**Background**

A brand that sells toys online wants a toy quadcopter with a camera, sold with its hand transmitter and charging lead. Buyers are beginners who fly in living rooms and calm, dry gardens. They bump into walls, land hard and fit batteries the wrong way round. Each of these now ends in a return, and parcels are dropped on the way.

**Goals**

- Fly for 0.12 h (about 7 minutes) on a charge, at 3.7 V nominal and 16 W on average.
- Carry a 7 g camera that records 640 × 480 video and stills on a microSD card. The card comes out without opening the craft.
- Bump a wall at 1 m/s without the blades touching anything.
- Drop 10 cm on to a level floor without camera or blades touching it.
- Show the pilot which end is the front.
- Respond at 50 m in the open, on four proportional channels, each with trim.
- Let the owner change a propeller with one small screwdriver, and the flight battery without tools.

**Constraints**

- Volume: 100,000 sets a year.
- Retail price about €50; factory cost of the set at most €15.
- Craft: at most 420 × 420 × 90 mm and 170 g.
- Transmitter: at most 180 × 230 × 80 mm with sticks and aerial. It runs on AA cells (14.5 × 50.5 mm), and a reversed cell must do no harm.
- Charging from a USB-A port, 5 V at 0.5 A, in under 2 hours.
- Sticks and keys take a 20 N push of the thumb.
- Toy safety to EN 71-1 and EN 62115, with a transmitter battery cover that opens only with a tool; radio to EN 300 328.

The maker is a toy firm with its own assembly lines and a wide circle of suppliers: sheet metal, plastics of all kinds, printing and die cutting, castings, turned and headed parts, wire forms, extrusions, circuit assembly, textiles, and catalogue motors, cells and fasteners.

**Design reasoning**

**What the brief asks in numbers**

The craft is budgeted at 152 g, so each of four rotors lifts 38 g in hover. A wall at 1 m/s brings ½ × 0.152 × 1² = 0.076 J. A 10 cm fall brings 0.152 × 9.81 × 0.1 = 0.15 J.

**Seven minutes from 16 W**

1. **Large, slow propellers.** A 135 mm propeller takes an estimated 4.1 mN m at 5,130 rpm, or 2.2 W. Power for the same lift rises as the diameter falls. A 55 mm propeller straight on the motor would need 2.2 × 135/55 = 5.4 W, or 22 W for four, which is over the budget before any motor loss.

2. **Geared brushed motors.** The 8.5 × 20 mm coreless motor gives 0.67 mN m per ampere. Driving the large propeller directly would take 6.1 A. Through 5:1 at 93% it takes 1.3 A. Brushless motors would each need a three-phase controller; a brushed one needs a single transistor, and the €15 aim decides it.

| Per rotor | Needed | Available |
|---|---|---|
| Hover | 4.1 mN m | 4.6 mN m rated, at 1.5 A |
| Full throttle, 3.7 V, 5,900 rpm | 4.1 × (5,900/5,130)² = 5.4 mN m | 6.2 mN m at the 2 A limit |

3. **Gears.** Module 0.4 with 12 and 60 teeth sets the centres at 14.4 mm. An acetal pinion runs dry on a nylon gear. Use is dry, so the gears stay open, without seals.

4. **Rotor shaft.** A 2 mm stainless shaft runs in two sintered bronze bushes. A collar carries the rotor's weight at rest, and a clip under the lower bush takes the thrust. Together they leave 0.4 mm of end float.

5. **One 600 mAh cell.** 16 W for 0.12 h is 1.92 Wh, or 519 mAh at 3.7 V. A 500 mAh cell falls short; 1,000 mAh would take 2 hours at 0.5 A before any taper. Full load is 4 × 2 + 0.36 = 8.4 A, against 15 A from the cell and 9 A through its plug.

**Walls, floors and a 170 g limit**

6. **Separate guard and motor carrier.** Spokes could join guard and motors in one polypropylene moulding. To match the stiffness of a 3 mm carbon tube they would be about 8.4 mm square, and they would stand in the propeller's wash. So a chassis with four carbon booms carries the drives, and the guard sits on the chassis, held by four screws. A bump does not go straight into a motor.

7. **One-piece ring frame.** Four separate guards would need four sets of fixings. One PP moulding joins four rings by a spine and a cross arm. PP is light and bends without cracking. The rings clear the blade tips by 9.5 mm. If two rings share a square bump and give evenly, each peaks at 0.076/0.0095 = 8 N; a ring that takes it alone peaks at 16 N. A ring is estimated to buckle at 9 N, so a bump on one corner can reach the blades. Before release the rings need a deeper or wider section, so that one alone stops the craft within 9.5 mm without buckling. It can't use all the 18 g left below 170 g: hover would then take about 16 × (170/152)^1.5 = 19 W and empty the cell in 7.0 minutes, short of 0.12 h. The model still has the weaker rings, without this change.

8. **Booms.** They are 3 mm square with a 2 mm bore. A foot stands 61 mm outside the chassis socket. At the 9 N of a hard landing (point 9) that gives 550 N mm, or about 140 MPa at the socket's mouth, and 220 MPa if all of it reached the cross hole. Pultruded carbon carries about 1,000 MPa in bending.

9. **Feet on the motor caps.** Each PP cap holds its motor in and ends in a foot, so landing gear needs no further piece. The camera hangs 14 mm above the floor. At an estimated 1 mm per newton, each foot takes √(2 × 0.037 J × 1,000 N/m) = 8.6 N, so with its weight a rigid craft sinks about 9 mm.

**Battery, camera and knowing the front**

10. **A stack in the middle.** Flight board, battery tray and camera lie one under another, which keeps the weight central. The cell slides in from the rear over a latch tongue, and a foam pad holds it against the hook. The memory card stands 1.5 mm out of a slot in the camera case.

11. **Orientation.** Front propellers are red and rear ones black. Front lights have five windows on each side, rear lights one. One or two pips match each propeller to its arm.

**A transmitter that forgives its owner**

12. **Four AA cells side by side.** Two layers of two would add 15 mm to a depth of 70 mm and break the 80 mm limit.

13. **Reversed cells.** Two guards stand before each plus contact, 6.2 mm apart. The 5.1 mm nub passes between them; a flat end stops about 0.6 mm short. A diode protects the circuit only if three or four are reversed.

14. **Controls.** Bought two-axis gimbals cost no tooling. The throttle has friction and stays where it is left; the other axes centre. Four rockers give the trims. A quarter-wave aerial at 2.4 GHz is only 31 mm of wire.

**How the pieces are made at 100,000 sets**

- Injection moulding: ABS for chassis, tray, cases and controls; PP for frame, motor caps and propellers; PA6 for pods and main gears; acetal for pinions; polystyrene for lenses.
- The frame is to fill from one gate. Melt runs about 280 mm to the far side of a ring, so walls are 1 mm and the rings' inner walls 1.1 mm. That is 255 times the wall, near the limit for PP, so filling must be simulated before the mould is cut.
- Rotor shafts are cold headed with their collar, then grooved, given a flat and drilled.
- Cell contacts are stamped from steel and nickel plated; their springs are coiled.
- Films are die cut from PET, and boards are FR4.
- Bought: motors, booms, bushes, clips, screws, cell, camera module, gimbals, switches, plugs and charging lead.

**Wires**

- Motor leads run under the booms, pinched between lips, to two-way plugs rated at the 2 A limit.
- Light cords snap into keyholes along the rings.
- Lights and camera use plugs of three, four and six ways, so no two are alike.
- The transmitter's cell leads are 130 mm long, so the shells can lie side by side while plugged in.

**Assembly and service**

1. Press the bushes into the pod and the pinion on the motor; fit motor and cap.
2. Press the gear on the shaft, drop the shaft in and clip it.
3. Push the booms into pods and chassis, and pin them with screws.
4. Fit the flight board on its grommets, plug in the motors, and fit the propellers.
5. Fit lenses, light strips and nose lamp to the frame; screw it to the chassis.
6. Add tray, camera and cell.
7. Load controls and boards into the transmitter's front shell and contacts into the rear; close it, then fit cells, door, stick caps and films.

A propeller comes off with one cross screw. The screw lies 3.4 mm below the ring's top, so the driver is tilted about 4° to pass over the ring. To change a motor, the ring frame comes off first (two light plugs and four screws) to reach the plug, then the motor's cap (one screw).

**Check against the brief**

| Target | Verdict |
|---|---|
| 0.12 h at 16 W, 3.7 V | To be tested: 2.22 Wh/16 W = 8.3 minutes to empty, and less with the stronger rings |
| 7 g camera, 640 × 480, card accessible | Module and card met: 640 × 480, card 1.5 mm out of the case. Mass to be weighed: 7 g is an estimate |
| Wall at 1 m/s | Missed by estimate where one ring takes it alone: 16 N against 9 N. Marginal on two rings, at 8 N each; to be tested |
| 10 cm drop | To be tested: 9 of 14 mm used; the blades stay over 40 mm up. The caps are sized for 6.5 N each, and a rigid craft would reach 9 N; on the 2.4 mm tip of a foot, the cap's smallest section, that is 2 MPa, and PP yields near 30 MPa |
| Front recognisable | Met: colours and lights |
| 50 m, four channels with trim | Channels and trims met; range to be tested |
| Propeller and battery changes | Met, with the driver tilted over the ring |
| Craft size | Met: 358 × 371 × 75 mm |
| Craft mass, 170 g | To be weighed: 152 g estimated, without the stronger rings |
| Transmitter size | Met: 159 × 200 × 70 mm |
| AA cells, reversal | Reversal met by guards. Fit open: a 14.5 mm cell has no play between floor and door, 14.5 mm apart, so the bay must be deepened |
| Charge under 2 hours | To be tested: 0.6/0.5 = 1.2 h plus taper |
| 20 N thumb | Sticks missed by estimate: 20 N at the tip, 26 mm above the drum's slot, puts 83 MPa in the 4 mm acetal stem, which yields near 65 MPa. They need gimbals with steel stems. Keys and switches to be tested |
| Cover needs a tool | Met: captive screw |
| EN 71-1, EN 62115, EN 300 328 | To be tested |
| Parcel drops | Not shown: the pack must be designed and drop-tested |
| €15 | Not costed: suppliers' quotes must settle it before release; served by brushed motors, the one-piece frame, four like drives and bought gimbals |

Weak spots still open:

- Lift at 3.7 V is an estimated 204 g, only 1.3 times the weight, and 1.2 times at 3.5 V. The stronger rings will lower both.
- The blades run level with the ring tops, so the rings guard from the side only. Pack and instructions must warn owners to keep fingers, hair and faces away from turning blades. The hazard remains: grilles above and below the blades are needed, and the model has none yet.
- A propeller of the wrong hand still fits; only the pips warn of it. Hubs and shafts must be keyed differently for each hand.

design.py (build123d, millimetres) builds the pieces and their assembly, and ends with product, the parts list, where each made piece names the folder of its shop programs. Its other words: bodies: what moves as one, the first standing still; joins: how the copies of a body hold; joints: a tree, each at 0 in the pose drawn; holds_by: the pair that keeps a setting, or hand, or load; couples: gears, screws, belts and cables; followers: pushed along until they touch; cables: drawn only; order: each copy with the way it comes from, and how far; show: about six seconds of the product at work; beside: lies by the product; limbs: a latch, tab or flap that bends as part of its piece; yearly: how many are made in a year; spec: the ratings, loads, sizes and flows of such a product; drives: what moves each axis; tools: tool points with their payload; balances: it walks, flies, swims or balances. Part 1 of 3:

FILE: design.py
"""Four-ring toy quadcopter with camera, its transmitter and its charging lead."""

import math
from functools import cache

from build123d import *


# ======================================================================== sizes of the craft
# x runs aft, y to starboard and z up, from the middle of the plane of the rings' crests.
DRAFT = 1
PRESS, CRUSH = 0.04, 0.09  # interference of a light and of a firm seat
PILOT = 0.8  # core hole of a thread-forming screw, as a share of its size
TINY_SCREW, SMALL_SCREW, CRAFT_SCREW, CASE_SCREW = 1.2, 1.4, 1.7, 2.6

# Ring frame
ROTOR_XY = 91
ROTOR_R = ROTOR_XY * math.sqrt(2)
RING_IN, RING_OUT, RING_DRAFT = 77, 88, 2
RIM_Z, SKIRT_Z, RING_SLOPE = -6, -4.8, 61  # depth of the rings
FRAME_WALL, RING_WALL = 1, 1.1  # the thinnest that one gate fills; the rings' inner walls lead the melt
SPINE_HALF, CROSS_HALF, ARM_W, ARMPIT_R = 141, 143, 80, 6
SPINE_FOOT, SPINE_STEP = -4, 22
SPINE_ROWS = [(16, -1), (19, 6), (24, 9.5), (32, 12.5), (38, 14.5), (40, 15.7), (40, 16),
              (40, 15.7), (38, 14), (30, 11), (21, 7), (16, 3.5), (12, -1.5)]  # half width and crest, nose to tail
NOSE_R, NOSE_TOP = 6, 3
NOSE_LAMP_Z, NOSE_SEAT, NOSE_HOLE, NOSE_NECK = -2.8, 3.6, 3, 2.52  # 3 mm LED
LIGHT_TOP, LIGHT_DRAFT = 2.5, 3
LONG_LIGHT = (78.3, 94.5, 35)  # inner radius, outer radius, half length
WINDOW_R, WINDOW_SIDE, WINDOW_STEP, WINDOWS = 89.6, 5.4, 7.7, 5
REAR_FLAT, REAR_NOTCH = 85.5, (22, 84)  # half width and floor of the notch round each short light
SHORT_LIGHT = [(14.5, 75), (18, 86.5)]  # half of the trapezoid
SHORT_WINDOW = [(11, 79), (13.2, 84.4)]
BUMPER, BUMPER_KNEE, BUMPER_TOP = (85, 12, 7), -3.4, -1.5  # centre, half length, half width
LEAD_R, LEAD_Z, LIGHT_LEAD, LIGHT_CORD = 81, -4.4, 0.6, 1.4  # two cores in a round sleeve
GUIDE_T, GUIDE_THROAT, GUIDE_ANGLES, NOSE_GUIDES = 0.9, 1, (90, 75, 63, 51, 39, 27), (-70, -105, -128)
RIB_T, RIB_Z, RIB_OVER_LEAD = 0.7, -5.8, -3.6
ZIGZAG_R, ZIGZAG_STEP, ZIGZAG_START, ZIGZAG_ENDS = (77.5, 87.5), 12, 27, (159, -75)
POST_RIBS = [(18, 66), (42, 31)]  # where they meet the rings
POST_XY, POST_TOP, POST_D, FRAME_BOSS = (18, 29), -5, 6.4, 3.6
LENS_T, STRIP_BOSS = 0.8, 3
FRONT_STRIP = dict(radii=(84, 91), half=32.8, z=-3, t=0.8, screw=(87.5, 20.2), leg=(89.6, 17.4), pads=((86, 88.6), 11.6))
REAR_STRIP = dict(radii=(78.4, 83.8), half=21.8, z=-4.2, t=0.6, screw=(81.5, 10.3), leg=(81.4, 6.8), pads=((79.9, 82.3), 14))

# Drive: x runs from the rotor's axis toward the middle of the craft
MODULE, PINION_TEETH, GEAR_TEETH, SHIFT, BACKLASH = 0.4, 12, 60, 0.3, 0.12  # tooth counts
MOTOR_X = MODULE * (PINION_TEETH + GEAR_TEETH) / 2
MOTOR_D, MOTOR_L, MOTOR_SHAFT, MOTOR_OUT = 8.5, 20, 1, 5  # coreless motor 8520
POD_TOP, POD_WALL, POD_LONG, POD_W = -20, 1, 38, 9
MOTOR_Z = POD_TOP - POD_WALL
SLEEVE_D, SLEEVE_Z, TUBE_D, TUBE_Z, CAP_SCREW_X = 10.8, -34, 6.2, -31, 5.9
VENT_W, VENT_TOP, MOTOR_LEAD, LIP_T = 3.6, -23.5, 0.8, 0.8
SHAFT_D, SHAFT_TOP, SHAFT_END, CLIP_GROOVE, CLIP_T = 2, -0.5, -32.7, 1.5, 0.4  # clip DIN 6799
CLIP_PLAY, CROSS_HOLE, SHAFT_FLAT, FLAT_Z = 0.025, 1.25, 0.7, -7  # the flat clocks and drives the propeller
BUSH_D, BUSH_L, BUSH_PROUD, END_FLOAT = 4, 2, 0.2, 0.2
CLIP_Z = TUBE_Z - BUSH_PROUD - END_FLOAT - CLIP_T
COLLAR_D, COLLAR_T, COLLAR_Z = 3.4, 0.6, POD_TOP + BUSH_PROUD + END_FLOAT
GEAR_Z = COLLAR_Z + COLLAR_T
GEAR_HUB_D, GEAR_HUB_L, GEAR_W, GEAR_RIM_R, SPOKES, SPOKE_W = 4.4, 5, 2.7, 10.3, 5, 1.4
PINION_W, PINION_CAP, PINION_BORE, MOTOR_KNURL = 4.4, 0.8, 0.98, 1.07
PINION_Z = MOTOR_Z + MOTOR_OUT + PINION_CAP - PINION_W
BOOM, BOOM_BORE, BOOM_Z = 3, 2, -23
BOOM_HOLE, BOOM_HOLE_IN = 1.3, 5  # a cross hole near each end
SOCKET_W, SOCKET_Z, SOCKET_R, BOOM_SCREW_X, BOOM_SCREW_R, BOOM_SCREW_Z = 5.6, -25.7, 53, 28.5, 46, -18.7
BOOM_START, BOOM_END_R = BOOM_SCREW_X - BOOM_HOLE_IN, BOOM_SCREW_R - BOOM_HOLE_IN
BOOM_L = ROTOR_R - BOOM_END_R - BOOM_START
CAP_D, CAP_FLOOR, FOOT_Z, LUG_T = 10.8, -45.6, -59, 1.2
PROP_R, HUB_D, HUB_Z, HUB_TOP, CROSS_Z = 67.5, 6.4, -11.5, 1.2, -3.4  # hub
MARK_D, MARK_STEP, MARKS = 1.4, 2.5, {1: 1, -1: 2}  # pips that match each hand of propeller to its arms
BLADE_EDGE, BLADE_CAMBER = 0.7, 0.05
# radius, leading edge y and z, trailing edge y and z, thickness
BLADE_ROOT = [(0, 5, -0.6, -5, -0.6, 1.8), (8, 5.3, 0.4, -7.6, -3, 1.5), (16, 5.5, 0.8, -12, -6.2, 1.2)]
BLADE_SPAN = [BLADE_ROOT[-1], (32.5, 5.5, 0.8, -9.8, -3.8, 1.0), (49, 5.5, 0.7, -7.4, -2.1, 0.9), (65.5, 5.4, 0.5, -5, -1.1, 0.8)]
BLADE_TIP = [BLADE_SPAN[-1], (66.8, 4.9, 0.4, -4.4, -1, 0.8), (PROP_R, 3.6, 0.2, -3.1, -0.8, 0.8)]
# corner, side in x, side in y, hand (1 anticlockwise), angle of the blades
ROTORS = [("front right", -1, 1, 1, 17), ("rear right", 1, 1, -1, 58), ("rear left", 1, -1, 1, -47), ("front left", -1, -1, -1, -64)]

# Chassis, flight board, battery and camera
DECK_T, FLANGE_W, BEAM_T, BEAM_TOP, BEAM_KNEES, TIE_W = 1.2, 7.4, 1.6, -11.5, (24, 36), 4.4
DECK_Z = POD_TOP - DECK_T
FLIGHT_BOARD, FLIGHT_T, FLIGHT_Z, GROMMET_XY = (48, 40), 0.8, -8.5, (20.3, 16.3)
GROMMET_D, GROMMET_NECK, GROMMET_BORE, GROMMET_LIP, GROMMET_SQUEEZE, GROMMET_THREAD = 5, 3, 2, 1, 0.2, 4
GROMMET_SEAT, GROMMET_SHOULDER = FLIGHT_Z - GROMMET_LIP + GROMMET_SQUEEZE, FLIGHT_T + 2 * (GROMMET_LIP - GROMMET_SQUEEZE)
PH = dict(pitch=2, rim=0.95, thick=4.5, deep=6, grip=2, pin=0.6, wire=1.4)  # JST PH
ZH = dict(pitch=1.5, rim=0.75, thick=3.7, deep=4.5, grip=2, pin=0.5, wire=1)  # JST ZH
PLUG_HOLE, SOCKET_TAIL = 0.75, 1.5
MOTOR_PLUG_XY, POWER_X, POWER_PITCH, POWER_HOLE = (12.5, 15.5), 18.5, 3, 1.4
EDGE_PLUGS = dict(camera=(4.8, 1, 3), starboard=(-4, 1, 4), port=(0, -1, 6))  # x, side and ways; no two are alike
FLIGHT_AERIAL, AERIAL_WIRE, AERIAL_RISE, AERIAL_RUN = (-21.5, 0), 0.6, 8, 24  # a quarter wave at 2.4 GHz
BATTERY, TRAY_Z, TRAY_WALL, TRAY_SCREW_XY = (43, 25, 8.5), -31.3, 1, (8, 19)
TRAY_IN, TRAY_FLANGE, TRAY_END, WALL_END, FLARE, SKID_Y = BATTERY[1] + 0.6, 21, 25, 16, 1.5, 9.5
LATCH_ROOT, LATCH_END, LATCH_W, LATCH_HOOK, LATCH_BEND = 5, 30, 15, 1.8, 7.5
BUFFER, BUFFER_SQUEEZE = (3, 16, 6), 1
TRAY_FLOOR, TRAY_FRONT = TRAY_Z + TRAY_WALL, BUFFER_SQUEEZE - BUFFER[0] - BATTERY[0] / 2
CAMERA_CASE, CAMERA_X, CAMERA_TOP, CAMERA_SPLIT, CAMERA_Z, CAMERA_WALL = (40, 24), -2, -32.9, -38.5, -45, 1.1
EAR_Y, EAR_D, EAR_T, EAR_PILOT = 16.8, 6, 1.4, 3.8
CAMERA_BOARD, CAMERA_BOARD_Z, BARREL_D, CAMERA_LEAD_X = (35, 20, 0.8), -43.3, 6.5, 6
CARD, CARD_PLAY = (15, 11, 1), 0.2  # microSD
FOAM, FOAM_X, FOAM_SQUEEZE = (8, 8, 3), -6.5, 1
FOAM_Z = CAMERA_BOARD_Z + CAMERA_BOARD[2] + 1

# ======================================================================== sizes of the transmitter
# x runs to the right, y toward the aerial and z out of the face.
CASE_WALL, SEAM_Z, BACK_Z, BULGE_Z, LIP_H = 2, -16, -38, -46, 1.5  # depths
CASE_HALF, FOOT_HALF, CASE_FOOT, CASE_CORNER, SHOULDER = 79.5, 77.5, -87, 17, ((79.5, 37.5), (37, 53))
HEAD, BROW_TOP = [(29, 62), (28.5, 50), (33.5, 32), (22, 22)], -3
FACE_DRAFT, FACE_ROUND, BACK_DRAFT, BACK_ROUND = 3, 3.5, 5, 6
HEAD_TOP, DISC_Y, DISC_R, DISC_TOP, CHIN_R = 3, 34, 13.5, 4, 17.5
COLUMN_W, COLUMN_TOP, WAIST_Y = 42, 1.5, -38
PANEL_TOP, PANEL_Y, PANEL = 2, -63, (110, 44.5)
FILM, FILM_T, FILM_R, FILM_HOLE, FILM_PLAY = (101, 40), 0.2, 1.5, 8.2, 0.2
HEAD_FILM, HEAD_FILM_Y = (32, 7), 51.5
SHOULDER_FILM, SHOULDER_FILM_R = [(34.2, 32.2), (72.7, 32.2), (71.8, 34.9), (29.8, 50)], 0.8
STICK_XY, WELL_R, WELL_FLOOR_R, WELL_Z, WELL_GAP = (47, 3), 23.5, 20.5, -5, (31, 26.5)
PLATE_TOP, PLATE_R, PLATE, PLATE_Y, DIMPLE_XY = 0.8, 26.5, (48, 22), -23, (21, 22)
DIMPLE_D, MOCK_HEAD_D = 4.2, 2.8
PIVOT_Z, DRUM_R, DRUM_L, STICK_L, STICK_D, STEM_D = -13, 14, 30, 37, 8, 4
DRUM_SWING, STICK_SWING = 30, 25
GIMBAL, GIMBAL_TOP, GIMBAL_PEGS, GIMBAL_SCREWS = (38, 33), 4, (17.1, 9), (17.1, 13)
TRIMS = [("throttle", -17, 6, 90), ("pitch", 17, 6, 90), ("yaw", -47, -27, 0), ("roll", 47, -27, 0)]
ROCKER, ROCKER_TOP = (13, 4), 3.2
ROCKER_AXLE, ROCKER_AXLE_L, ROCKER_AXLE_Z, ROCKER_ARM, ROCKER_FLOAT, ROCK = 2, 7.8, -3.6, 4, 0.15, 5
SADDLE_SLOT, SADDLE_Z, FULCRUM_T = ROCKER_AXLE + 0.1, -7.5, 1.4
KEY_FLOAT, CASE_BOSS = 0.3, 5.2  # the float keeps a button from resting on its switch under load
KEYS, KEY_D, KEY_TOP = [(42, -51), (42, -65)], 7.2, 4
SHOULDER_KEY_X, SHOULDER_KEY, SHOULDER_KEY_OUT, SHOULDER_PLAY = 67, (10, 9), 5, 0.15
SHOULDER_SLOPE = math.degrees(math.atan2(SHOULDER[1][1] - SHOULDER[0][1], SHOULDER[0][0] - SHOULDER[1][0]))
SHOULDER_KEY_Y = SHOULDER[0][1] + (SHOULDER[0][0] - SHOULDER_KEY_X) * math.tan(math.radians(SHOULDER_SLOPE))
SLIDER_Y, SLIDER_BED, SLIDER, SLIDER_TOP, SLIDER_TRAVEL = -21.5, (16, 24), (13, 16), 3, 4
SLIDER_STEM, SLIDER_APRON, APRON_T = (6, 7), (16, 27), 1.2
LUG_Y, LUG, LUG_TOP = 3, (16, 19), 5.5
FEET_X, FEET = 58, (10, 2)
AERIAL_TIP, AERIAL_D, AERIAL_BASE_D, AERIAL_NECK = 111, 8, 13.5, 9
HANDLE_Y, HANDLE_HALF, HANDLE_BAR, HANDLE_TOP, HANDLE_ROOT = 93, 35.5, 6.5, -39, (41, 61, 42)
CASE_SCREWS = [(-48, 39), (48, 39), (-65, -73), (65, -73)]
BOARD_T, MAIN_Z, KEY_BOARD_Z = 1.6, -24, -8  # top faces of the boards
MAIN_OUTLINE = [(71, -35), (71, 34), (59, 38.5), (54, 33), (42, 33), (42, 44), (32, 47.5)]
MAIN_SCREWS = [(side * x, y) for side in (-1, 1) for x, y in ((27, -28), (63, -28), (36, 34))]
MAIN_PLUGS, MAIN_AERIAL = dict(cells=(35, 2), keys=(14, 3)), (0, 43)  # x and ways of the sockets at the lower edge
KEY_BOARD, KEY_BOARD_X, KEY_SCREWS = (26, 29), 37, [(29, -49), (29, -67)]
KEY_PADS = [(27, -55.5), (27, -58), (27, -60.5)]
TACT_TRAVEL, TACT_LOW, TACT_HIGH, TACT_SIDE_Z, TACT_BACK = 0.25, 5, 9.5, 4, 5.5
SHOULDER_KEY_Z = MAIN_Z + TACT_SIDE_Z  # in line with its switch
SIDE_TACT_PINS, SIDE_TACT_LEGS = (2.25, -0.15), (3.5, -2.65)
POT_PINS = [(-21.5, k * 2.5) for k in (-1, 0, 1)] + [(k * 2.5, 19) for k in (-1, 0, 1)]
SWITCH_PITCH, SWITCH_HOLE, LAMP_PITCH, LAMP_HOLE, WIRE_HOLE, LEG_HOLE = 4.7, 1.6, 2.54, 0.9, 1.0, 1.3
CELL_D, CELL_L, CELL_PITCH, CELL_Z = 14.3, 50.3, 15, -37.3  # AA (IEC R6)
BAY, BAY_Y, BAY_FLOOR, DOOR_T, DOOR_LAP, DOOR_SCREW_Y, TONGUE_X = (59, 60), -43, -30.1, 1.4, 1.6, -8, 16
BULGE, BULGE_Y = (80, 80), -40
DOOR_BOSS, DOOR_HOLE, DOOR_SCREW_L, DOOR_NECK, SCOOP = (5, 1.2), 2.2, 10, (1.9, 4.4), (8, 2.4, 2)
CONTACT_T, CONTACT_H, CONTACT_EDGE, PIP_D, PIP_H = 0.5, 14.2, 6, 1.2, 1.3
PIP_Y = CONTACT_H + CELL_Z - BAY_FLOOR
PLUS_GAP, GUARD_W = 6.2, 6  # the guards let only a cell's plus nub reach the pip
SPRING_WIRE, SPRING_D, SPRING_COILS, SPRING_FREE = 0.5, 4.8, 5, 9.5  # 5 N on a cell, 3.2 N on the shortest; it may be pressed solid
SPRING_L = BAY[0] - CELL_L - 2 * CONTACT_T - PIP_H
BARB, BARB_Y, BARB_L = 0.4, 9.5, 2
TAG, TAG_HOLE, TAG_HOLE_Y, TAG_WINDOW = (2.8, 3.4), 1.2, 16.2, 6

LEAN, HEEL = 25, -0.8
CRAFT = Pos(0, 0, 169.5) * Rot(90 - LEAN, 0, 0) * Rot(0, 0, HEEL)
RADIO = Pos(-23.5, -215, -BULGE_Z) * Rot(0, 0, 17)


# ======================================================================== features
CUT = Mode.SUBTRACT


def tan(degrees):
    return math.tan(math.radians(degrees))


def polar(r, degrees):
    """A point at radius r, so many degrees from +y toward +x."""
    return r * math.sin(math.radians(degrees)), r * math.cos(math.radians(degrees))


def corners(x, y):
    return [(-x, y), (x, y), (x, -y), (-x, -y)]


def both_sides(half):
    """The right half of an outline, followed by its mirror image."""
    return [*half, *[(-x, y) for x, y in reversed(half)]]


def outline(points, radius=0):
    """A sketch of a polygon, anticlockwise, with its corners rounded."""
    if sum(a[0] * b[1] - a[1] * b[0] for a, b in zip(points, [*points[1:], points[0]])) < 0:
        points = points[::-1]
    with BuildSketch() as sketch:
        Polygon(*points, align=None)
        if radius:
            fillet(sketch.vertices(), radius)
    return sketch.sketch


def oblong(x, y, wide, long, radius=0):
    """A sketch of a rectangle about (x, y)."""
    return outline([(x + u, y + v) for u, v in corners(wide / 2, long / 2)], radius)


def arc_band(inner, outer, half):
    """A sketch of the part of a ring that lies across +y, within half of it."""
    with BuildSketch() as sketch:
        Circle(outer)
        Circle(inner, mode=CUT)
        Rectangle(2 * half, 2 * outer, align=(Align.CENTER, Align.MIN), mode=Mode.INTERSECT)
    return sketch.sketch


def knurl(outer, inner, ridges):
    """A sketch of the section of a straight knurl."""
    return outline([polar((inner if k % 2 else outer) / 2, 180 * k / ridges) for k in range(2 * ridges)])


def pad(sketch, start, end, draft=DRAFT, mode=Mode.ADD, at=(Location(),)):
    """Extrudes a sketch from z = start to z = end; it narrows on the way by draft."""
    up = 1 if end > start else -1
    faces = [(face if face.normal_at().Z * up > 0 else -face).moved(Pos(0, 0, start)) for face in sketch.faces()]
    solids = [extrude(face, amount=abs(end - start), taper=draft, mode=Mode.PRIVATE) for face in faces]
    add([solid.moved(place) for solid in solids for place in at], mode=mode)


def pegs(points, d, start, end, draft=DRAFT, mode=Mode.ADD):
    """Round bosses, or holes, of diameter d at z = start; they narrow toward z = end by draft."""
    long, up = abs(end - start), 1 if end > start else -1
    planes = [Plane((x, y, start), z_dir=(0, 0, up)) for x, y in points]
    add([Solid.make_cone(d / 2, d / 2 - long * tan(draft), long, p) if draft else Solid.make_cylinder(d / 2, long, p) for p in planes], mode=mode)


def holes(points, d, start, end, draft=0):
    pegs(points, d, start, end, draft, CUT)


def lead_in(points, d, z, way, size=0.3):
    """Chamfers the mouths of holes that go from z the given way along z."""
    pegs(points, d + 2 * size, z, z + way * (size + 0.1), 45, CUT)


def turned(profile, mode=Mode.ADD, at=Location()):
    """Revolves a profile of (radius, z) about z."""
    add(revolve(Plane.XZ * outline(profile).face(), Axis.Z, mode=Mode.PRIVATE).moved(at), mode=mode)


def slab(profile, plane, width, mode=Mode.ADD):
    """Extrudes a polygon on a plane by half of width to each side."""
    extrude(plane * outline(profile).face(), amount=width / 2, both=True, mode=mode)


def brick(x, y, z, mode=Mode.ADD, at=(Location(),)):
    """A box between the two values of each of x, y and z."""
    box = Solid.make_box(*(abs(b - a) for a, b in (x, y, z)), Plane((min(x), min(y), min(z))))
    add([box.moved(place) for place in at], mode=mode)


def rod(start, way, d, long, mode=Mode.ADD):
    add(Solid.make_cylinder(d / 2, long, Plane(start, z_dir=way)), mode=mode)


def about(half):
    return -half, half


O = [(0, 0)]
RINGS = corners(ROTOR_XY, ROTOR_XY)
FRONT_LIGHTS = [Pos(-ROTOR_XY, side * ROTOR_XY) * Rot(0, 0, 90 - 90 * side) for side in (1, -1)]
REAR_LIGHTS = [Pos(ROTOR_XY, side * ROTOR_XY) * Rot(0, 0, 90 - 90 * side) for side in (1, -1)]
DIAGONALS = [Rot(0, 0, 45 + 90 * k) for k in range(4)]


def placed(places, points):
    """Where points (x, y) lie at each of the places."""
    return [tuple((place * Pos(x, y)).position)[:2] for place in places for x, y in points]


def pair(strip, name):
    """The two screws or legs of a light strip."""
    r, angle = strip[name]
    return [polar(r, -angle), polar(r, angle)]


# ======================================================================== ring frame and lights
def frame_plan(inset):
    with BuildSketch() as plan:
        with Locations(*RINGS):
            Circle(RING_OUT - inset)
        for side in (-1, 1):
            with Locations((ROTOR_XY, side * (ROTOR_XY + REAR_FLAT - inset + 5))):
                Rectangle(RING_OUT, 10, mode=CUT)  # the rear rings are flattened at their lights
        Rectangle(2 * (SPINE_HALF - inset), ARM_W)
        Rectangle(ARM_W, 2 * (CROSS_HALF - inset))
        fillet([v for v in plan.vertices() if 10 < min(abs(v.X), abs(v.Y)) < ARM_W / 2], ARMPIT_R + inset)
    return plan.sketch


def spine_section(x, half, crest):
    with BuildSketch(Plane.YZ.offset(x)) as section:
        with BuildLine():
            Bezier((-half, SPINE_FOOT), (0, 2 * crest - SPINE_FOOT), (half, SPINE_FOOT))
            Line((half, SPINE_FOOT), (-half, SPINE_FOOT))
        make_face()
    return section.sketch


@cache
def frame_body(inset):
    """The frame as one solid, less inset all round; with an inset it is open at the bottom."""
    low, knee = RIM_Z - (1 if inset else 0), SKIRT_Z - inset * tan(RING_SLOPE / 2)
    inner, outer, half = LONG_LIGHT
    with BuildPart() as body:
        pad(frame_plan(inset), low, knee, 0)
        loft([frame_plan(inset).moved(Pos(0, 0, knee)), frame_plan(inset + (-inset - knee) * tan(RING_SLOPE)).moved(Pos(0, 0, -inset))], ruled=True)
        pad(oblong(0, REAR_NOTCH[1] + 5, 2 * (REAR_NOTCH[0] + inset), 10 + 2 * inset), low, 0, 0, CUT, REAR_LIGHTS)
        loft([spine_section((k - len(SPINE_ROWS) // 2) * SPINE_STEP, wide - 1.5 * inset, crest - inset) for k, (wide, crest) in enumerate(SPINE_ROWS)])
        pad(arc_band(inner + inset, outer - inset, half - inset), low, LIGHT_TOP - inset, LIGHT_DRAFT, at=FRONT_LIGHTS)
        pad(outline(both_sides([(x - inset, y - inset) for x, y in SHORT_LIGHT])), low, LIGHT_TOP - inset, LIGHT_DRAFT, at=REAR_LIGHTS)
        add([bumper(inset, low).moved(place) for place in REAR_LIGHTS])
        with BuildSketch(Plane.XZ) as dome:
            with BuildLine():
                Polyline((0, NOSE_TOP - inset), (0, low), (NOSE_R - inset + 0.15, low), (NOSE_R - inset, NOSE_TOP - NOSE_R))
                RadiusArc((NOSE_R - inset, NOSE_TOP - NOSE_R), (0, NOSE_TOP - inset), inset - NOSE_R)
            make_face()
        add(revolve(axis=Axis.Z, mode=Mode.PRIVATE).moved(Pos(-SPINE_HALF, 0)))
        pegs(RINGS, 2 * (RING_IN + inset * RING_WALL / FRAME_WALL - tan(RING_DRAFT)), RIM_Z - 1, 20, -RING_DRAFT, CUT)
    return body.part


def bumper(inset, low):
    y, long, wide = BUMPER
    with BuildPart() as bump:
        for z, less in ((low, 0), (BUMPER_KNEE - inset / 2, 0.7), (BUMPER_TOP - inset, 3)):
            with BuildSketch(Plane((0, y, z))):
                Ellipse(long - inset - less, wide - inset - less)
        loft()
    return bump.part


def long_windows(play=0.0):
    with BuildSketch() as windows:
        with PolarLocations(WINDOW_R, WINDOWS, 90 - WINDOW_STEP * (WINDOWS - 1) / 2, WINDOW_STEP * WINDOWS):
            RegularPolygon(WINDOW_SIDE / math.sqrt(3) + 0.4 - 2 * play, 3, rotation=180)
        fillet(windows.vertices(), 0.4)
    return windows.sketch


def short_window(play=0.0):
    (x0, y0), (x1, y1) = SHORT_WINDOW
    return outline(both_sides([(x0 - play, y0 + play), (x1 - play, y1 - play)]), 0.4)


def frame_ribs():
    """A zigzag closes the channel of each ring against twisting, and two ribs tie each boss to its ring."""
    ring = lambda r, angle: Vector(ROTOR_XY, ROTOR_XY) + Vector(polar(r, angle))
    runs = [(Vector(POST_XY), Vector(end), POST_TOP + 1.1) for end in POST_RIBS]
    for side, end, z in zip((1, -1), ZIGZAG_ENDS, (RIB_Z, RIB_OVER_LEAD)):
        nodes = [ring(ZIGZAG_R[k % 2], angle) for k, angle in enumerate(range(side * ZIGZAG_START, end + side, side * ZIGZAG_STEP))]
        runs += [(a, b, z) for a, b in zip(nodes, nodes[1:])]
    ribs = []
    for a, b, z in runs:
        with BuildPart() as rib:
            pad(oblong(0, 0, (b - a).length + RIB_T, RIB_T), z, 8, -0.6)
        for sx, sy in corners(1, 1):
            middle, heading = (a + b) / 2, math.atan2(sy * (b - a).Y, sx * (b - a).X)
            ribs.append(rib.part.moved(Pos(sx * middle.X, sy * middle.Y) * Rot(0, 0, math.degrees(heading))))
    return ribs


def lead_guide(long):
    """A rib along y with a keyhole: a light's cord snaps up through the throat, and lies behind it.."""
    eye = LIGHT_CORD / 2
    with BuildPart() as guide:
        pad(oblong(0, 0, GUIDE_T, long), RIM_Z + 0.2, 16, -0.6)
        rod((-2, 0, LEAD_Z), (1, 0, 0), LIGHT_CORD, 4, CUT)
        slab(both_sides([(eye + 0.2, RIM_Z), (GUIDE_THROAT / 2, LEAD_Z - eye - 0.3), (GUIDE_THROAT / 2, LEAD_Z)]), Plane.YZ, 4, CUT)
    return guide.part


def lead_guides():
    on_ring, on_spine = lead_guide(2 * (LEAD_R - RING_IN)), lead_guide(5)
    turns = [(x, y, math.copysign(a, x) if y > 0 else 180 - math.copysign(a, x)) for x, y in RINGS for a in GUIDE_ANGLES]
    return [on_ring.moved(Pos(x, y) * Rot(0, 0, turn) * Pos(0, LEAD_R)) for x, y, turn in turns] + [on_spine.moved(Pos(x, 0)) for x in NOSE_GUIDES]


def nose_cradle():
    """The nose lamp snaps up into this, with its flange behind the wall."""
    with BuildPart() as cradle:
        rod((-SPINE_HALF - NOSE_SEAT, 0, NOSE_LAMP_Z), (-1, 0, 0), NOSE_HOLE, NOSE_R)
        throat = both_sides([(NOSE_HOLE / 2 + 0.2, RIM_Z), (NOSE_NECK / 2, NOSE_LAMP_Z - 1.1), (NOSE_NECK / 2, NOSE_LAMP_Z)])
        slab(throat, Plane.YZ.offset(-SPINE_HALF - NOSE_SEAT - NOSE_R / 2), NOSE_R)
    return cradle.part


@cache
def make_ring_frame():
    posts, behind_lamp = corners(*POST_XY), -SPINE_HALF - NOSE_SEAT + 1.2
    strips = [(placed(FRONT_LIGHTS, pair(FRONT_STRIP, "screw")), FRONT_STRIP["z"]), (placed(REAR_LIGHTS, pair(REAR_STRIP, "screw")), REAR_STRIP["z"])]
    with BuildPart() as room:  # the hollow underside
        add(frame_body(FRAME_WALL))
        add(frame_ribs(), mode=CUT)
        add(lead_guides(), mode=CUT)
        pegs(posts, FRAME_BOSS, POST_TOP, 12, -DRAFT, CUT)
        for points, z in strips:
            pegs(points, STRIP_BOSS, z, LIGHT_TOP, -DRAFT, CUT)
        brick((-SPINE_HALF - NOSE_R, -SPINE_HALF - NOSE_SEAT), about(NOSE_R), (RIM_Z - 1, NOSE_TOP), CUT)  # seat of the nose lamp
        pad(oblong(behind_lamp + 2, 0, 3.8, 0.9), NOSE_LAMP_Z - 1, NOSE_TOP, -DRAFT, CUT)  # and the rib behind it
    with BuildPart() as frame:
        add(frame_body(0))
        add(room.part, mode=CUT)
        holes(posts, PILOT * CRAFT_SCREW, POST_TOP, POST_TOP + 8.8, 0.6)
        for points, z in strips:
            holes(points, PILOT * SMALL_SCREW, z, z + 4.2)
        pad(long_windows(), LIGHT_TOP - FRAME_WALL - 0.1, LIGHT_TOP + 1, 0, CUT, FRONT_LIGHTS)
        pad(short_window(), LIGHT_TOP - FRAME_WALL - 0.1, LIGHT_TOP + 1, 0, CUT, REAR_LIGHTS)
        add(nose_cradle(), mode=CUT)
    return frame.part


@cache
def make_front_lens():
    """Both lenses are opal diffusers, which focus nothing."""
    top = LIGHT_TOP - FRAME_WALL
    with BuildPart() as lens:
        pad(arc_band(85.6, 92.3, 28.2), top, top - LENS_T)
        pad(long_windows(0.1), top, LIGHT_TOP, 0)
        pegs(pair(FRONT_STRIP, "leg"), 2, top - LENS_T, FRONT_STRIP["z"])
    return lens.part


@cache
def make_rear_lens():
    top, ((x0, y0), (x1, y1)) = LIGHT_TOP - FRAME_WALL, SHORT_WINDOW
    with BuildPart() as lens:
        pad(outline(both_sides([(x0 + 0.7, y0 - 0.1), (x1 + 0.8, y1 + 0.1)]), 0.4), top, top - LENS_T)
        pad(short_window(0.1), top, LIGHT_TOP, 0)
        pegs(pair(REAR_STRIP, "leg"), 2, top - LENS_T, REAR_STRIP["z"])
    return lens.part


def strip_pads(strip, end):
    """Plus and minus at one end of a strip; either end may be wired."""
    radii, angle = strip["pads"]
    return [polar(r, end * angle) for r in radii]


def light_strip(strip):
    with BuildPart() as board:
        pad(arc_band(*strip["radii"], strip["half"]), 0, strip["t"], 0)
        holes(pair(strip, "screw"), SMALL_SCREW + 0.2, 0, strip["t"])
        holes(strip_pads(strip, -1) + strip_pads(strip, 1), PLUG_HOLE, 0, strip["t"])
    return board.part


def make_front_light_strip():
    return light_strip(FRONT_STRIP)


def make_rear_light_strip():
    return light_strip(REAR_STRIP)


def make_nose_lamp():
    with BuildPart() as lamp:
        turned([(0, 0), (1.9, 0), (1.9, 1), (1.5, 1), (1.5, 3.7), (0, 3.7)])
        with Locations((0, 0, 3.7)):
            Sphere(1.5)
        for side in (-1, 1):
            brick((side * 1.0, side * 1.5), about(0.25), (-4, 0))
    return lamp.part


# ======================================================================== drive
def boom_socket(start, mouth, screw):
    """The square seat of a boom along x, with its lead-in, the boss of the screw that pins it, and lips below that pinch the motor's leads."""
    half = (BOOM - PRESS) / 2
    pegs([(screw, 0)], 3.6, POD_TOP, BOOM_SCREW_Z)
    for side in (-1, 1):
        pad(oblong(mouth - 4, side * (MOTOR_LEAD - 0.12 + LIP_T / 2), 4, LIP_T), SOCKET_Z, SOCKET_Z - 1.4, 0)
    brick((start, mouth + 1), about(half), (BOOM_Z - half, BOOM_Z + half), CUT)
    loft([Plane((x, 0, BOOM_Z), x_dir=(0, 1, 0), z_dir=(1, 0, 0)) * oblong(0, 0, side, side).face() for x, side in ((mouth - 0.5, BOOM - 0.2), (mouth + 0.1, BOOM + 0.7))], mode=CUT)
    holes([(screw, 0)], PILOT * TINY_SCREW, SOCKET_Z, BOOM_SCREW_Z)


@cache
def make_pod():
    motor, cap_screw = [(MOTOR_X, 0)], [(CAP_SCREW_X, 0)]
    with BuildPart() as pod:
        pegs(O, TUBE_D, POD_TOP, TUBE_Z, 0.6)
        pegs(motor, SLEEVE_D, POD_TOP, SLEEVE_Z, 0.6)
        pad(oblong(MOTOR_X / 2, 0, MOTOR_X - 2, 1.3), POD_TOP, TUBE_Z + 1, 0.6)  # web
        pegs(cap_screw, 3.2, POD_TOP, SLEEVE_Z, 0.6)
        pad(oblong((MOTOR_X + POD_LONG) / 2, 0, POD_LONG - MOTOR_X, POD_W), POD_TOP, POD_TOP - POD_WALL, 0)
        pad(oblong((MOTOR_X + POD_LONG) / 2, 0, POD_LONG - MOTOR_X, SOCKET_W), POD_TOP, SOCKET_Z)
        pad(oblong(POD_LONG - 0.6, 0, 1.2, POD_W + 0.8), POD_TOP, SOCKET_Z)  # collar
        # seats, vents and hollows
        holes(motor, MOTOR_D + 0.1, MOTOR_Z, SLEEVE_Z, -0.6)
        pegs([(MOTOR_X + x, y) for x, y in (polar((MOTOR_D - CRUSH) / 2 + 0.4, 45 + 90 * k) for k in range(4))], 0.8, MOTOR_Z, SLEEVE_Z + 1, 0)  # straight crush ribs, which alone touch the can
        pad(oblong(MOTOR_X, 0, VENT_W, SLEEVE_D + 2), SLEEVE_Z, VENT_TOP, mode=CUT)
        holes(motor, 6.4, MOTOR_Z, POD_TOP)
        holes(O, SHAFT_D + 1.1, TUBE_Z, POD_TOP, 0.6)
        for z, way in ((POD_TOP, -1), (TUBE_Z, 1)):  # the collar and the clip keep the bushes in their seats
            holes(O, BUSH_D - CRUSH, z, z + way * (BUSH_L - BUSH_PROUD))
            lead_in(O, BUSH_D - CRUSH, z, way, 0.2)
        pad(oblong(BOOM_START - 2.3, 0, 2.6, 3.4), SOCKET_Z, POD_TOP - POD_WALL, mode=CUT)
        boom_socket(BOOM_START, POD_LONG, BOOM_SCREW_X)
        holes(cap_screw, PILOT * SMALL_SCREW, SLEEVE_Z, SLEEVE_Z + 5)
    return pod.part


def cap_slot():
    with BuildPart() as slot:
        pad(oblong(MOTOR_X + 5, 0, 6, 2.8), SLEEVE_Z + 1, CAP_FLOOR)
    return slot.part


@cache
def make_motor_cap():
    """Holds the motor up in its sleeve, and is the craft's foot."""
    r, seat, at = CAP_D / 2, MOTOR_Z - MOTOR_L, Pos(MOTOR_X, 0)
    with BuildPart() as cap:
        turned([(0, SLEEVE_Z), (r, SLEEVE_Z), (r - 0.2, seat - 0.8), (r - 0.8, CAP_FLOOR - 0.8), (2.8, CAP_FLOOR - 2.6), (1.8, FOOT_Z + 0.6), (1.2, FOOT_Z), (0, FOOT_Z)], at=at)
        pad(oblong(CAP_SCREW_X + 1.5, 0, 7, 4, 1.6), SLEEVE_Z, SLEEVE_Z - LUG_T, 0)
        turned([(0, SLEEVE_Z), (MOTOR_D / 2 + 0.17, SLEEVE_Z), (MOTOR_D / 2 + 0.05, seat), (3.7, seat), (3.5, CAP_FLOOR), (1.8, CAP_FLOOR - 2), (0.9, FOOT_Z + 1.2), (0, FOOT_Z + 1.2)], CUT, at)
        add(cap_slot(), mode=CUT)
        holes([(CAP_SCREW_X, 0)], SMALL_SCREW + 0.15, SLEEVE_Z, SLEEVE_Z - LUG_T)
    return cap.part


def make_motor_can():
    with BuildPart() as can:
        pegs(O, MOTOR_D, 0, -MOTOR_L, 0)
        fillet(can.edges().group_by(Axis.Z)[-1], 0.4)
        pegs(O, 3, 0, 0.5, 0)
        holes(O, MOTOR_D - 1, -MOTOR_L, 0.4 - MOTOR_L)
        holes(O, MOTOR_SHAFT + 0.06, 0.5, 2 - MOTOR_L)
    return can.part


def make_motor_shaft():
    with BuildPart() as shaft:
        pegs(O, MOTOR_SHAFT, 3 - MOTOR_L, MOTOR_OUT, 0)
        chamfer(shaft.edges().group_by(Axis.Z)[-1], 0.1)
        pad(knurl(MOTOR_KNURL, MOTOR_SHAFT - 0.06, 8), MOTOR_OUT - 3.4, MOTOR_OUT - 0.6, 0)
    return shaft.part


def gear_outline(teeth, shift, thinner=0.0):
    """Involute teeth of 20 degrees, the first on +x."""
    pitch, pressure = MODULE * teeth / 2, math.radians(20)
    base, tip, root = pitch * math.cos(pressure), pitch + MODULE * (1 + shift), pitch - MODULE * (1.4 - shift)
    involute = lambda r: math.tan(a := math.acos(min(base / r, 1))) - a
    half = lambda r: (MODULE * (math.pi / 2 + 2 * shift * math.tan(pressure)) - thinner) / (2 * pitch) + involute(pitch) - involute(r)
    point = lambda r, a: Vector(r * math.cos(a), r * math.sin(a))
    start, edges = max(base, root), []
    radii = (start, (start + tip) / 2, tip)
    for k in range(teeth):
        mid, step = 2 * math.pi * k / teeth, 2 * math.pi / teeth
        rising, falling = [point(r, mid - half(r)) for r in radii], [point(r, mid + half(r)) for r in reversed(radii)]
        gap = [falling[-1], *([point(root, mid + half(start)), point(root, mid + step - half(start))] if root < start else []), point(start, mid + step - half(start))]
        edges += [Edge.make_three_point_arc(*rising), Edge.make_line(rising[-1], falling[0]), Edge.make_three_point_arc(*falling)]
        edges += [Edge.make_line(a, b) for a, b in zip(gap, gap[1:])]
    return Face(Wire(edges))


@cache
def make_pinion():
    with BuildPart() as pinion:  # pressed on until the shaft meets the end of the bore
        pad(gear_outline(PINION_TEETH, SHIFT), 0, PINION_W, 0)
        holes(O, PINION_BORE, 0, PINION_W - PINION_CAP)
        lead_in(O, PINION_BORE, 0, 1, 0.2)
    return pinion.part


@cache
def make_main_gear():
    with BuildPart() as gear:
        pad(gear_outline(GEAR_TEETH, -SHIFT, BACKLASH), GEAR_Z, GEAR_Z + GEAR_W, 0)
        with BuildSketch(Plane.XY.offset(GEAR_Z)) as windows:
            Circle(GEAR_RIM_R)
            Circle(GEAR_HUB_D / 2 + 0.3, mode=CUT)
            with PolarLocations(GEAR_RIM_R / 2 + 1, SPOKES):
                Rectangle(GEAR_RIM_R, SPOKE_W, mode=CUT)
            fillet(windows.vertices(), 0.5)
        extrude(amount=GEAR_W, mode=CUT)
        pegs(O, GEAR_HUB_D, GEAR_Z, GEAR_Z + GEAR_HUB_L)
        holes(O, SHAFT_D - PRESS, GEAR_Z, GEAR_Z + GEAR_HUB_L)
        lead_in(O, SHAFT_D - PRESS, GEAR_Z, 1, 0.2)
    return gear.part


@cache
def make_rotor_shaft():
    r, neck, low, high = SHAFT_D / 2, CLIP_GROOVE / 2, CLIP_Z - CLIP_PLAY, CLIP_Z + CLIP_T + CLIP_PLAY
    with BuildPart() as shaft:
        turned([(0, SHAFT_END), (r - 0.2, SHAFT_END), (r, SHAFT_END + 0.2), (r, low), (neck, low), (neck, high), (r, high), (r, SHAFT_TOP - 0.3), (r - 0.3, SHAFT_TOP), (0, SHAFT_TOP)])
        pegs(O, COLLAR_D, COLLAR_Z, GEAR_Z, 0)
        brick(about(r), (SHAFT_FLAT, r), (FLAT_Z, SHAFT_TOP), CUT)
        rod((0, -SHAFT_D, CROSS_Z), (0, 1, 0), CROSS_HOLE, 2 * SHAFT_D, CUT)
    return shaft.part


def make_bush():
    with BuildPart() as bush:
        pegs(O, BUSH_D, 0, BUSH_L, 0)
        chamfer(bush.edges().filter_by(GeomType.CIRCLE), 0.15)
        holes(O, SHAFT_D + 0.04, 0, BUSH_L)
    return bush.part


def make_clip():
    with BuildPart() as clip:
        pegs(O, 4, 0, CLIP_T, 0)
        holes(O, CLIP_GROOVE, 0, CLIP_T)
        pad(outline([(0, 0.6), (0, -0.6), (2.1, -0.75), (2.1, 0.75)]), 0, CLIP_T, 0, CUT)
    return clip.part


def make_boom():
    with BuildPart() as boom:
        brick((0, BOOM_L), about(BOOM / 2), about(BOOM / 2))
        chamfer(boom.edges().filter_by(Axis.X), 0.2)
        rod((0, 0, 0), (1, 0, 0), BOOM_BORE, BOOM_L, CUT)
        holes([(BOOM_HOLE_IN, 0), (BOOM_L - BOOM_HOLE_IN, 0)], BOOM_HOLE, -BOOM / 2, BOOM / 2)
    return boom.part


def blade_rows(hand):
    """The rows of each loft of a propeller, from tip to tip; hand 1 turns anticlockwise."""
    other = lambda rows: [(-x, -ty, tz, -ly, lz, t) for x, ly, lz, ty, tz, t in reversed(rows)]
    lofts = [other(BLADE_TIP), other(BLADE_SPAN), other(BLADE_ROOT)[:-1] + BLADE_ROOT, BLADE_SPAN, BLADE_TIP]
    return [[(x, hand * ay, az, hand * by, bz, t) for x, ay, az, by, bz, t in rows] for rows in lofts]


def blade_section(x, ay, az, by, bz, thick):
    arch = (az + bz) / 2 + 2 * BLADE_CAMBER * abs(ay - by)
    with BuildSketch(Plane.YZ.offset(x)) as section:
        with BuildLine():
            for side in (1, -1):
                Bezier((ay, az + side * BLADE_EDGE / 2), ((ay + by) / 2, arch + side * (thick - BLADE_EDGE / 2)), (by, bz + side * BLADE_EDGE / 2))
            for y, z in ((ay, az), (by, bz)):
                Line((y, z - BLADE_EDGE / 2), (y, z + BLADE_EDGE / 2))
        make_face()
    return section.sketch


HUB_FLAT = HUB_D / 2 - 0.4


@cache
def propeller(hand):
    with BuildPart() as prop:
        for rows in blade_rows(hand):
            loft([blade_section(*row) for row in rows])
        turned([(0, HUB_Z), (HUB_D / 2 - 0.15, HUB_Z), (HUB_D / 2, -0.2), (HUB_D / 2 - 0.5, HUB_TOP), (0, HUB_TOP)])
        holes(O, 2.8, HUB_TOP, HUB_TOP - 0.8, 5)
        # pips, shaft seat with its flat, and cross screw
        pegs([(side * (HUB_D + k * MARK_STEP), 0) for side in (-1, 1) for k in range(MARKS[hand])], MARK_D, -0.5, -1.7, 10)
        holes(O, SHAFT_D + 0.04, HUB_Z, SHAFT_TOP)
        slab([(SHAFT_FLAT + 0.03, SHAFT_TOP), (SHAFT_FLAT + 0.03, FLAT_Z + 0.8), (SHAFT_D / 2 + 0.1, FLAT_Z + 0.2), (SHAFT_D / 2 + 0.1, SHAFT_TOP)], Plane.YZ, SHAFT_D)
        lead_in(O, SHAFT_D + 0.04, HUB_Z, 1)
        rod((0, -HUB_D, CROSS_Z), (0, 1, 0), PILOT * TINY_SCREW, 2 * HUB_D, CUT)
        rod((0, HUB_FLAT, CROSS_Z), (0, 1, 0), 2.6, 1, CUT)
    return prop.part


def make_propeller_a():
    return propeller(1)


def make_propeller_b():
    return propeller(-1)


# ======================================================================== chassis, battery and camera
def chassis_arm():
    """A T-beam along x from the middle of the craft, which ends in a boom's socket."""
    (keel, knee), root = BEAM_KNEES, BOOM_END_R - 1.2
    screw, well = [(BOOM_SCREW_R, 0)], BOOM_SCREW_Z + 2.7
    with BuildPart() as web:
        pad(oblong(SOCKET_R / 2 - 1, 0, SOCKET_R, BEAM_T), POD_TOP, BEAM_TOP, 0.6)
        pad(oblong(BOOM_SCREW_R / 2 - 1, 0, BOOM_SCREW_R, BEAM_T), POD_TOP, SOCKET_Z)
        slab([(0, DECK_Z), (keel, DECK_Z), (root, SOCKET_Z), (SOCKET_R, SOCKET_Z), (SOCKET_R, POD_TOP), (BOOM_SCREW_R + 2, well), (BOOM_SCREW_R - 2, well), (knee, BEAM_TOP), (0, BEAM_TOP)],
             Plane.XZ, FLANGE_W, Mode.INTERSECT)
    with BuildPart() as arm:
        add(web.part)
        pad(outline([(0, -FLANGE_W / 2), (root, -FLANGE_W / 2), (root + 3, -1), (root + 3, 1), (root, FLANGE_W / 2), (0, FLANGE_W / 2)]), POD_TOP, DECK_Z, 0)
        pad(oblong((root + SOCKET_R) / 2, 0, SOCKET_R - root, SOCKET_W), POD_TOP, SOCKET_Z)
        pegs(screw, SOCKET_W - 0.4, POD_TOP, well)  # carries the web round the screw's head
        holes(screw, 2.9, well + 0.5, BOOM_SCREW_Z, DRAFT)
        boom_socket(BOOM_END_R, SOCKET_R, BOOM_SCREW_R)
    return arm.part


@cache
def make_chassis():
    posts, grommets, tray = corners(*POST_XY), corners(*GROMMET_XY), corners(*TRAY_SCREW_XY)
    along, aside = sum(POST_XY) / math.sqrt(2), (POST_XY[1] - POST_XY[0]) / math.sqrt(2)  # a post's place beside its arm
    with BuildPart() as chassis:
        arm = chassis_arm()
        add([arm.moved(place) for place in DIAGONALS])
        for side in (-1, 1):
            pad(oblong(0, side * TRAY_SCREW_XY[1], 2 * TRAY_SCREW_XY[1], TIE_W), POD_TOP, DECK_Z, 0)  # ties, which carry the tray
            pad(oblong(along, side * aside / 2, POST_D - 1, aside), POD_TOP, DECK_Z, 0, at=DIAGONALS[(1 - side) // 2::2])
            pad(oblong(along, side * aside / 2, BEAM_T, aside), POD_TOP, BEAM_TOP - 0.5, 0.6, at=DIAGONALS[(1 - side) // 2::2])  # gussets of the posts
        slab([(TRAY_END - TIE_W, POD_TOP), (TRAY_END - TIE_W, DECK_Z), (TRAY_END - 1.5, DECK_Z), (TRAY_END, POD_TOP - 0.5), (TRAY_END, POD_TOP)], Plane.XZ, 2 * TRAY_END - TIE_W)  # leads the cell in, and keeps it on the latch
        for _, sx, sy, hand, _ in ROTORS:
            pegs(placed([Rot(0, 0, math.degrees(math.atan2(sy, sx)))], [(BEAM_KNEES[1] - k * MARK_STEP, FLANGE_W / 3) for k in range(MARKS[hand])]), MARK_D, DECK_Z, DECK_Z - 0.5, 10)
        pegs(posts, POST_D, POD_TOP, DECK_Z, 0)
        pegs(posts, POST_D, POD_TOP, POST_TOP + 1, 0.6)
        holes(posts, POST_D - 2.2, DECK_Z, POST_TOP - 1.2, 0.6)
        holes(posts, FRAME_BOSS + 0.25, POST_TOP, POST_TOP + 1)  # pilots for the frame's bosses
        holes(posts, CRAFT_SCREW + 0.2, POST_TOP - 2, POST_TOP)
        pegs(grommets, 4.4, POD_TOP, DECK_Z, 0)
        pegs(grommets, 4.4, POD_TOP, GROMMET_SEAT)
        holes(grommets, PILOT * SMALL_SCREW, GROMMET_SEAT, GROMMET_SEAT - GROMMET_THREAD - 1.5)
        holes(grommets, 2.2, DECK_Z, GROMMET_SEAT - GROMMET_THREAD - 2.5, DRAFT)
        pegs(tray, 3.8, POD_TOP, POD_TOP + 3.2)
        holes(tray, PILOT * CRAFT_SCREW, DECK_Z, POD_TOP + 3.2)
    return chassis.part


def tray_plan(grow, end):
    """The bay from above; its sides flare toward the mouth."""
    half = [(TRAY_FRONT - grow, TRAY_IN / 2 + grow), (WALL_END - 3, TRAY_IN / 2 + grow), (WALL_END, TRAY_IN / 2 + FLARE + grow), (end, TRAY_IN / 2 + FLARE + grow)]
    return outline([*half, *[(x, -y) for x, y in reversed(half)]])


def tray_room():
    with BuildPart() as room:
        pad(tray_plan(0.1, LATCH_END + 4), DECK_Z, TRAY_FLOOR, 0.6)
        pad(oblong(WALL_END + 10, 0, 20, TRAY_IN + 10), DECK_Z, TRAY_FLOOR, 0.6)  # the cell's end stands free for finger and thumb
    return room.part


@cache
def make_battery_tray():
    ears, catch = [(0, -EAR_Y), (0, EAR_Y)], BATTERY[0] / 2
    with BuildPart() as tray:
        pad(tray_plan(TRAY_WALL + 0.1, catch + 0.2), DECK_Z, TRAY_Z, 0.6)
        for side in (-1, 1):
            pad(oblong(0, side * (TRAY_SCREW_XY[1] - 2.2), TRAY_FLANGE, 8.8, 1.4), DECK_Z, DECK_Z - TRAY_WALL, 0)
            pad(oblong(0, side * (EAR_Y - 2.4), 1.2, 3), DECK_Z, TRAY_Z, 0.6)
            pad(oblong(CAMERA_X, side * SKID_Y, CAMERA_CASE[0] - 8, TRAY_WALL), TRAY_Z, CAMERA_TOP)  # skids hold the camera clear of the latch
        pegs(ears, 3.9, DECK_Z, CAMERA_TOP, 0.6)
        add(tray_room(), mode=CUT)
        slab([(catch, TRAY_FLOOR), (TRAY_END, TRAY_FLOOR - FLARE), (TRAY_END, TRAY_Z - FLARE), (catch, TRAY_Z)], Plane.XZ, TRAY_IN)  # ramp
        # The latch is a tongue of the floor: the cell rides over its hook, which then stands square behind it.
        brick((LATCH_ROOT, TRAY_END), about(LATCH_W / 2 + 1), (TRAY_Z - FLARE, TRAY_FLOOR), CUT)
        brick((LATCH_ROOT, LATCH_END), about(LATCH_W / 2), (TRAY_Z, TRAY_FLOOR))
        slab([(catch, TRAY_FLOOR), (catch, TRAY_FLOOR + LATCH_HOOK), (catch + 1, TRAY_FLOOR + LATCH_HOOK), (catch + 1 + LATCH_HOOK / tan(25), TRAY_FLOOR)], Plane.XZ, LATCH_W)
        holes(corners(*TRAY_SCREW_XY), CRAFT_SCREW + 0.2, DECK_Z, DECK_Z - TRAY_WALL)
        holes(ears, PILOT * CRAFT_SCREW, CAMERA_TOP, CAMERA_TOP + 7)
    return tray.part


def make_battery_foam():
    """Keeps the cell back against the latch."""
    with BuildPart() as foam:
        brick((0, BUFFER[0]), about(BUFFER[1] / 2), about(BUFFER[2] / 2))
    return foam.part


def make_battery():
    long, wide, thick = BATTERY
    with BuildPart() as battery:
        brick(about(long / 2), about(wide / 2), (0, thick))
        fillet(battery.edges().filter_by(Axis.X), 2)
    return battery.part

def camera_half(end, inset):
    with BuildPart() as half:
        way = 1 if end > CAMERA_SPLIT else -1
        pad(oblong(CAMERA_X, 0, CAMERA_CASE[0] - 2 * inset, CAMERA_CASE[1] - 2 * inset, 3 - inset), CAMERA_SPLIT, end - way * inset, 2)
        fillet(half.faces().sort_by(Axis.Z)[-1 if way > 0 else 0].edges(), 1.4 - inset)
    return half.part


CAMERA_FRONT, CAMERA_REAR = CAMERA_X - CAMERA_CASE[0] / 2, CAMERA_X + CAMERA_CASE[0] / 2
CAMERA_PEGS = [(x + CAMERA_X, y) for x, y in corners(10, 8)]
CARD_X, CARD_Z = CAMERA_REAR + 1.5 - CARD[0], CAMERA_BOARD_Z + CAMERA_BOARD[2] + 0.3


@cache
def make_camera_top():
    ears, lintel = [(0, -EAR_Y), (0, EAR_Y)], CARD_Z + CARD[2] + CARD_PLAY
    with BuildPart() as top:
        add(camera_half(CAMERA_TOP, 0))
        pad(oblong(0, 0, 1.4, 2 * EAR_Y), CAMERA_SPLIT, CAMERA_TOP)
        pegs(ears, EAR_D, CAMERA_SPLIT, CAMERA_TOP)
        add(camera_half(CAMERA_TOP, CAMERA_WALL), mode=CUT)
        tongue = [(-CAMERA_WALL, CAMERA_SPLIT), (0, CAMERA_SPLIT), (-0.07, lintel + 0.6), (-0.55, lintel), (0.05 - CAMERA_WALL, lintel)]
        slab([(CAMERA_REAR + x, z) for x, z in tongue], Plane.XZ, CARD[1] + CARD_PLAY)  # shuts the card's notch down to a slot in line with the socket
        pegs([(FOAM_X, 0)], 6.4, CAMERA_TOP - CAMERA_WALL, FOAM_Z + FOAM[2] - FOAM_SQUEEZE)  # presses on the foam
        holes([(FOAM_X, 0)], 4, FOAM_Z + FOAM[2] - FOAM_SQUEEZE, CAMERA_TOP - CAMERA_WALL, DRAFT)
        holes(ears, CRAFT_SCREW + 0.3, CAMERA_SPLIT, CAMERA_TOP)
        holes(ears, EAR_PILOT + 0.1, CAMERA_SPLIT, CAMERA_SPLIT + 1.1)
        rod((CAMERA_FRONT - 1, 0, CAMERA_SPLIT), (1, 0, 0), BARREL_D + 0.2, 3, CUT)
    return top.part


def camera_notches(mode):
    """Notches in the lower half's rim for the lens, the card and the leads."""
    rod((CAMERA_FRONT - 1, 0, CAMERA_SPLIT), (1, 0, 0), BARREL_D + 0.2, 3, mode)
    pad(oblong(CAMERA_REAR, 0, 4, CARD[1] + 2 * CARD_PLAY + 0.1), CAMERA_SPLIT, CARD_Z - CARD_PLAY, mode=mode)
    pad(oblong(CAMERA_LEAD_X, CAMERA_CASE[1] / 2, 3.6, 4), CAMERA_SPLIT, CAMERA_SPLIT - 2.4, 0, mode)


@cache
def make_camera_bottom():
    ears = [(0, -EAR_Y), (0, EAR_Y)]
    with BuildPart() as bottom:
        add(camera_half(CAMERA_Z, 0))
        pad(oblong(0, 0, EAR_D, 2 * EAR_Y + EAR_D, 2), CAMERA_SPLIT, CAMERA_SPLIT - EAR_T, 0)
        add(camera_half(CAMERA_Z, CAMERA_WALL), mode=CUT)
        pegs(ears, EAR_PILOT, CAMERA_SPLIT, CAMERA_SPLIT + 1, 0)
        pegs(CAMERA_PEGS, 2, CAMERA_Z + CAMERA_WALL / 2, CAMERA_BOARD_Z)
        holes(ears, CRAFT_SCREW + 0.15, CAMERA_SPLIT + 1, CAMERA_SPLIT - EAR_T)
        camera_notches(CUT)
    return bottom.part


def make_camera_module():
    long, wide, thick = CAMERA_BOARD
    top, front = CAMERA_BOARD_Z + thick, CAMERA_FRONT + CAMERA_WALL + 0.3
    with BuildPart() as module:
        pad(oblong(front + long / 2 + 1, 0, long + 1.6, wide, 2), CAMERA_BOARD_Z, top, 0)
        brick((front, front + 5), about(4), (top, top + 8))  # sensor and lens holder
        rod((front, 0, CAMERA_SPLIT), (-1, 0, 0), BARREL_D, 3.5)
        rod((front - 3.5, 0, CAMERA_SPLIT), (1, 0, 0), 3, 0.6, CUT)
        brick((FOAM_X - 4.5, FOAM_X + 4.5), about(4.5), (top, FOAM_Z))  # video processor
        brick((CARD_X - 1, CARD_X + 12), about(CARD[1] / 2 + 0.8), (top, top + 1.7))  # card socket
        brick((CARD_X, CARD_X + 13), about((CARD[1] - PRESS) / 2), (CARD_Z, CARD_Z + CARD[2]), CUT)
    return module.part


def make_camera_foam():
    """Lies on the video processor, and keeps the module down on its pegs."""
    with BuildPart() as foam:
        brick(about(FOAM[0] / 2), about(FOAM[1] / 2), (0, FOAM[2]))
    return foam.part


def make_memory_card():
    with BuildPart() as card:
        brick((0, CARD[0]), about(CARD[1] / 2), (0, CARD[2]))
        fillet(card.edges().filter_by(Axis.Z), 0.8)
    return card.part


def plug_pins(series, ways, x=0, y=0):
    return [(x + (k - (ways - 1) / 2) * series["pitch"], y) for k in range(ways)]


def edge_seat(series, x, edge):
    """The middle of the pins of a socket that lies with its mouth, +y, at a board's edge."""
    return Pos(x, edge) * Rot(0, 0, 0 if edge > 0 else 180) * Pos(0, -series["deep"] - SOCKET_TAIL / 2)


def lying(series):
    """From that seat to the socket and its plug."""
    return Pos(0, SOCKET_TAIL / 2, series["thick"] / 2) * SIDEWAYS


SIDEWAYS = Rot(-90, 0, 0) * Rot(0, 0, 180)  # turns z to y, and y to z
MOTOR_PLUGS = corners(*MOTOR_PLUG_XY)
EDGE_SEATS = {name: edge_seat(ZH, x, side * FLIGHT_BOARD[1] / 2) for name, (x, side, _) in EDGE_PLUGS.items()}
EDGE_PINS = {name: placed([EDGE_SEATS[name]], plug_pins(ZH, ways)) for name, (_, _, ways) in EDGE_PLUGS.items()}
POWER_PINS = [(POWER_X, POWER_PITCH / 2), (POWER_X, -POWER_PITCH / 2)]


def make_flight_board():
    with BuildPart() as board:
        pad(oblong(0, 0, *FLIGHT_BOARD, 2), 0, FLIGHT_T, 0)
        holes(corners(*GROMMET_XY), GROMMET_NECK, 0, FLIGHT_T)
        holes([pin for at in MOTOR_PLUGS for pin in plug_pins(PH, 2, *at)] + [pin for pins in EDGE_PINS.values() for pin in pins] + [FLIGHT_AERIAL], PLUG_HOLE, 0, FLIGHT_T)
        holes(POWER_PINS, POWER_HOLE, 0, FLIGHT_T)
    return board.part


def make_aerial_wire():
    with BuildPart() as wire:
        with BuildLine():
            FilletPolyline((0, 0, -FLIGHT_T - 0.5), (0, 0, AERIAL_RISE), (-AERIAL_RUN, 0, AERIAL_RISE), radius=2)
        with BuildSketch(Plane.XY.offset(-FLIGHT_T - 0.5)):
            Circle(AERIAL_WIRE / 2)
        sweep()
    return wire.part
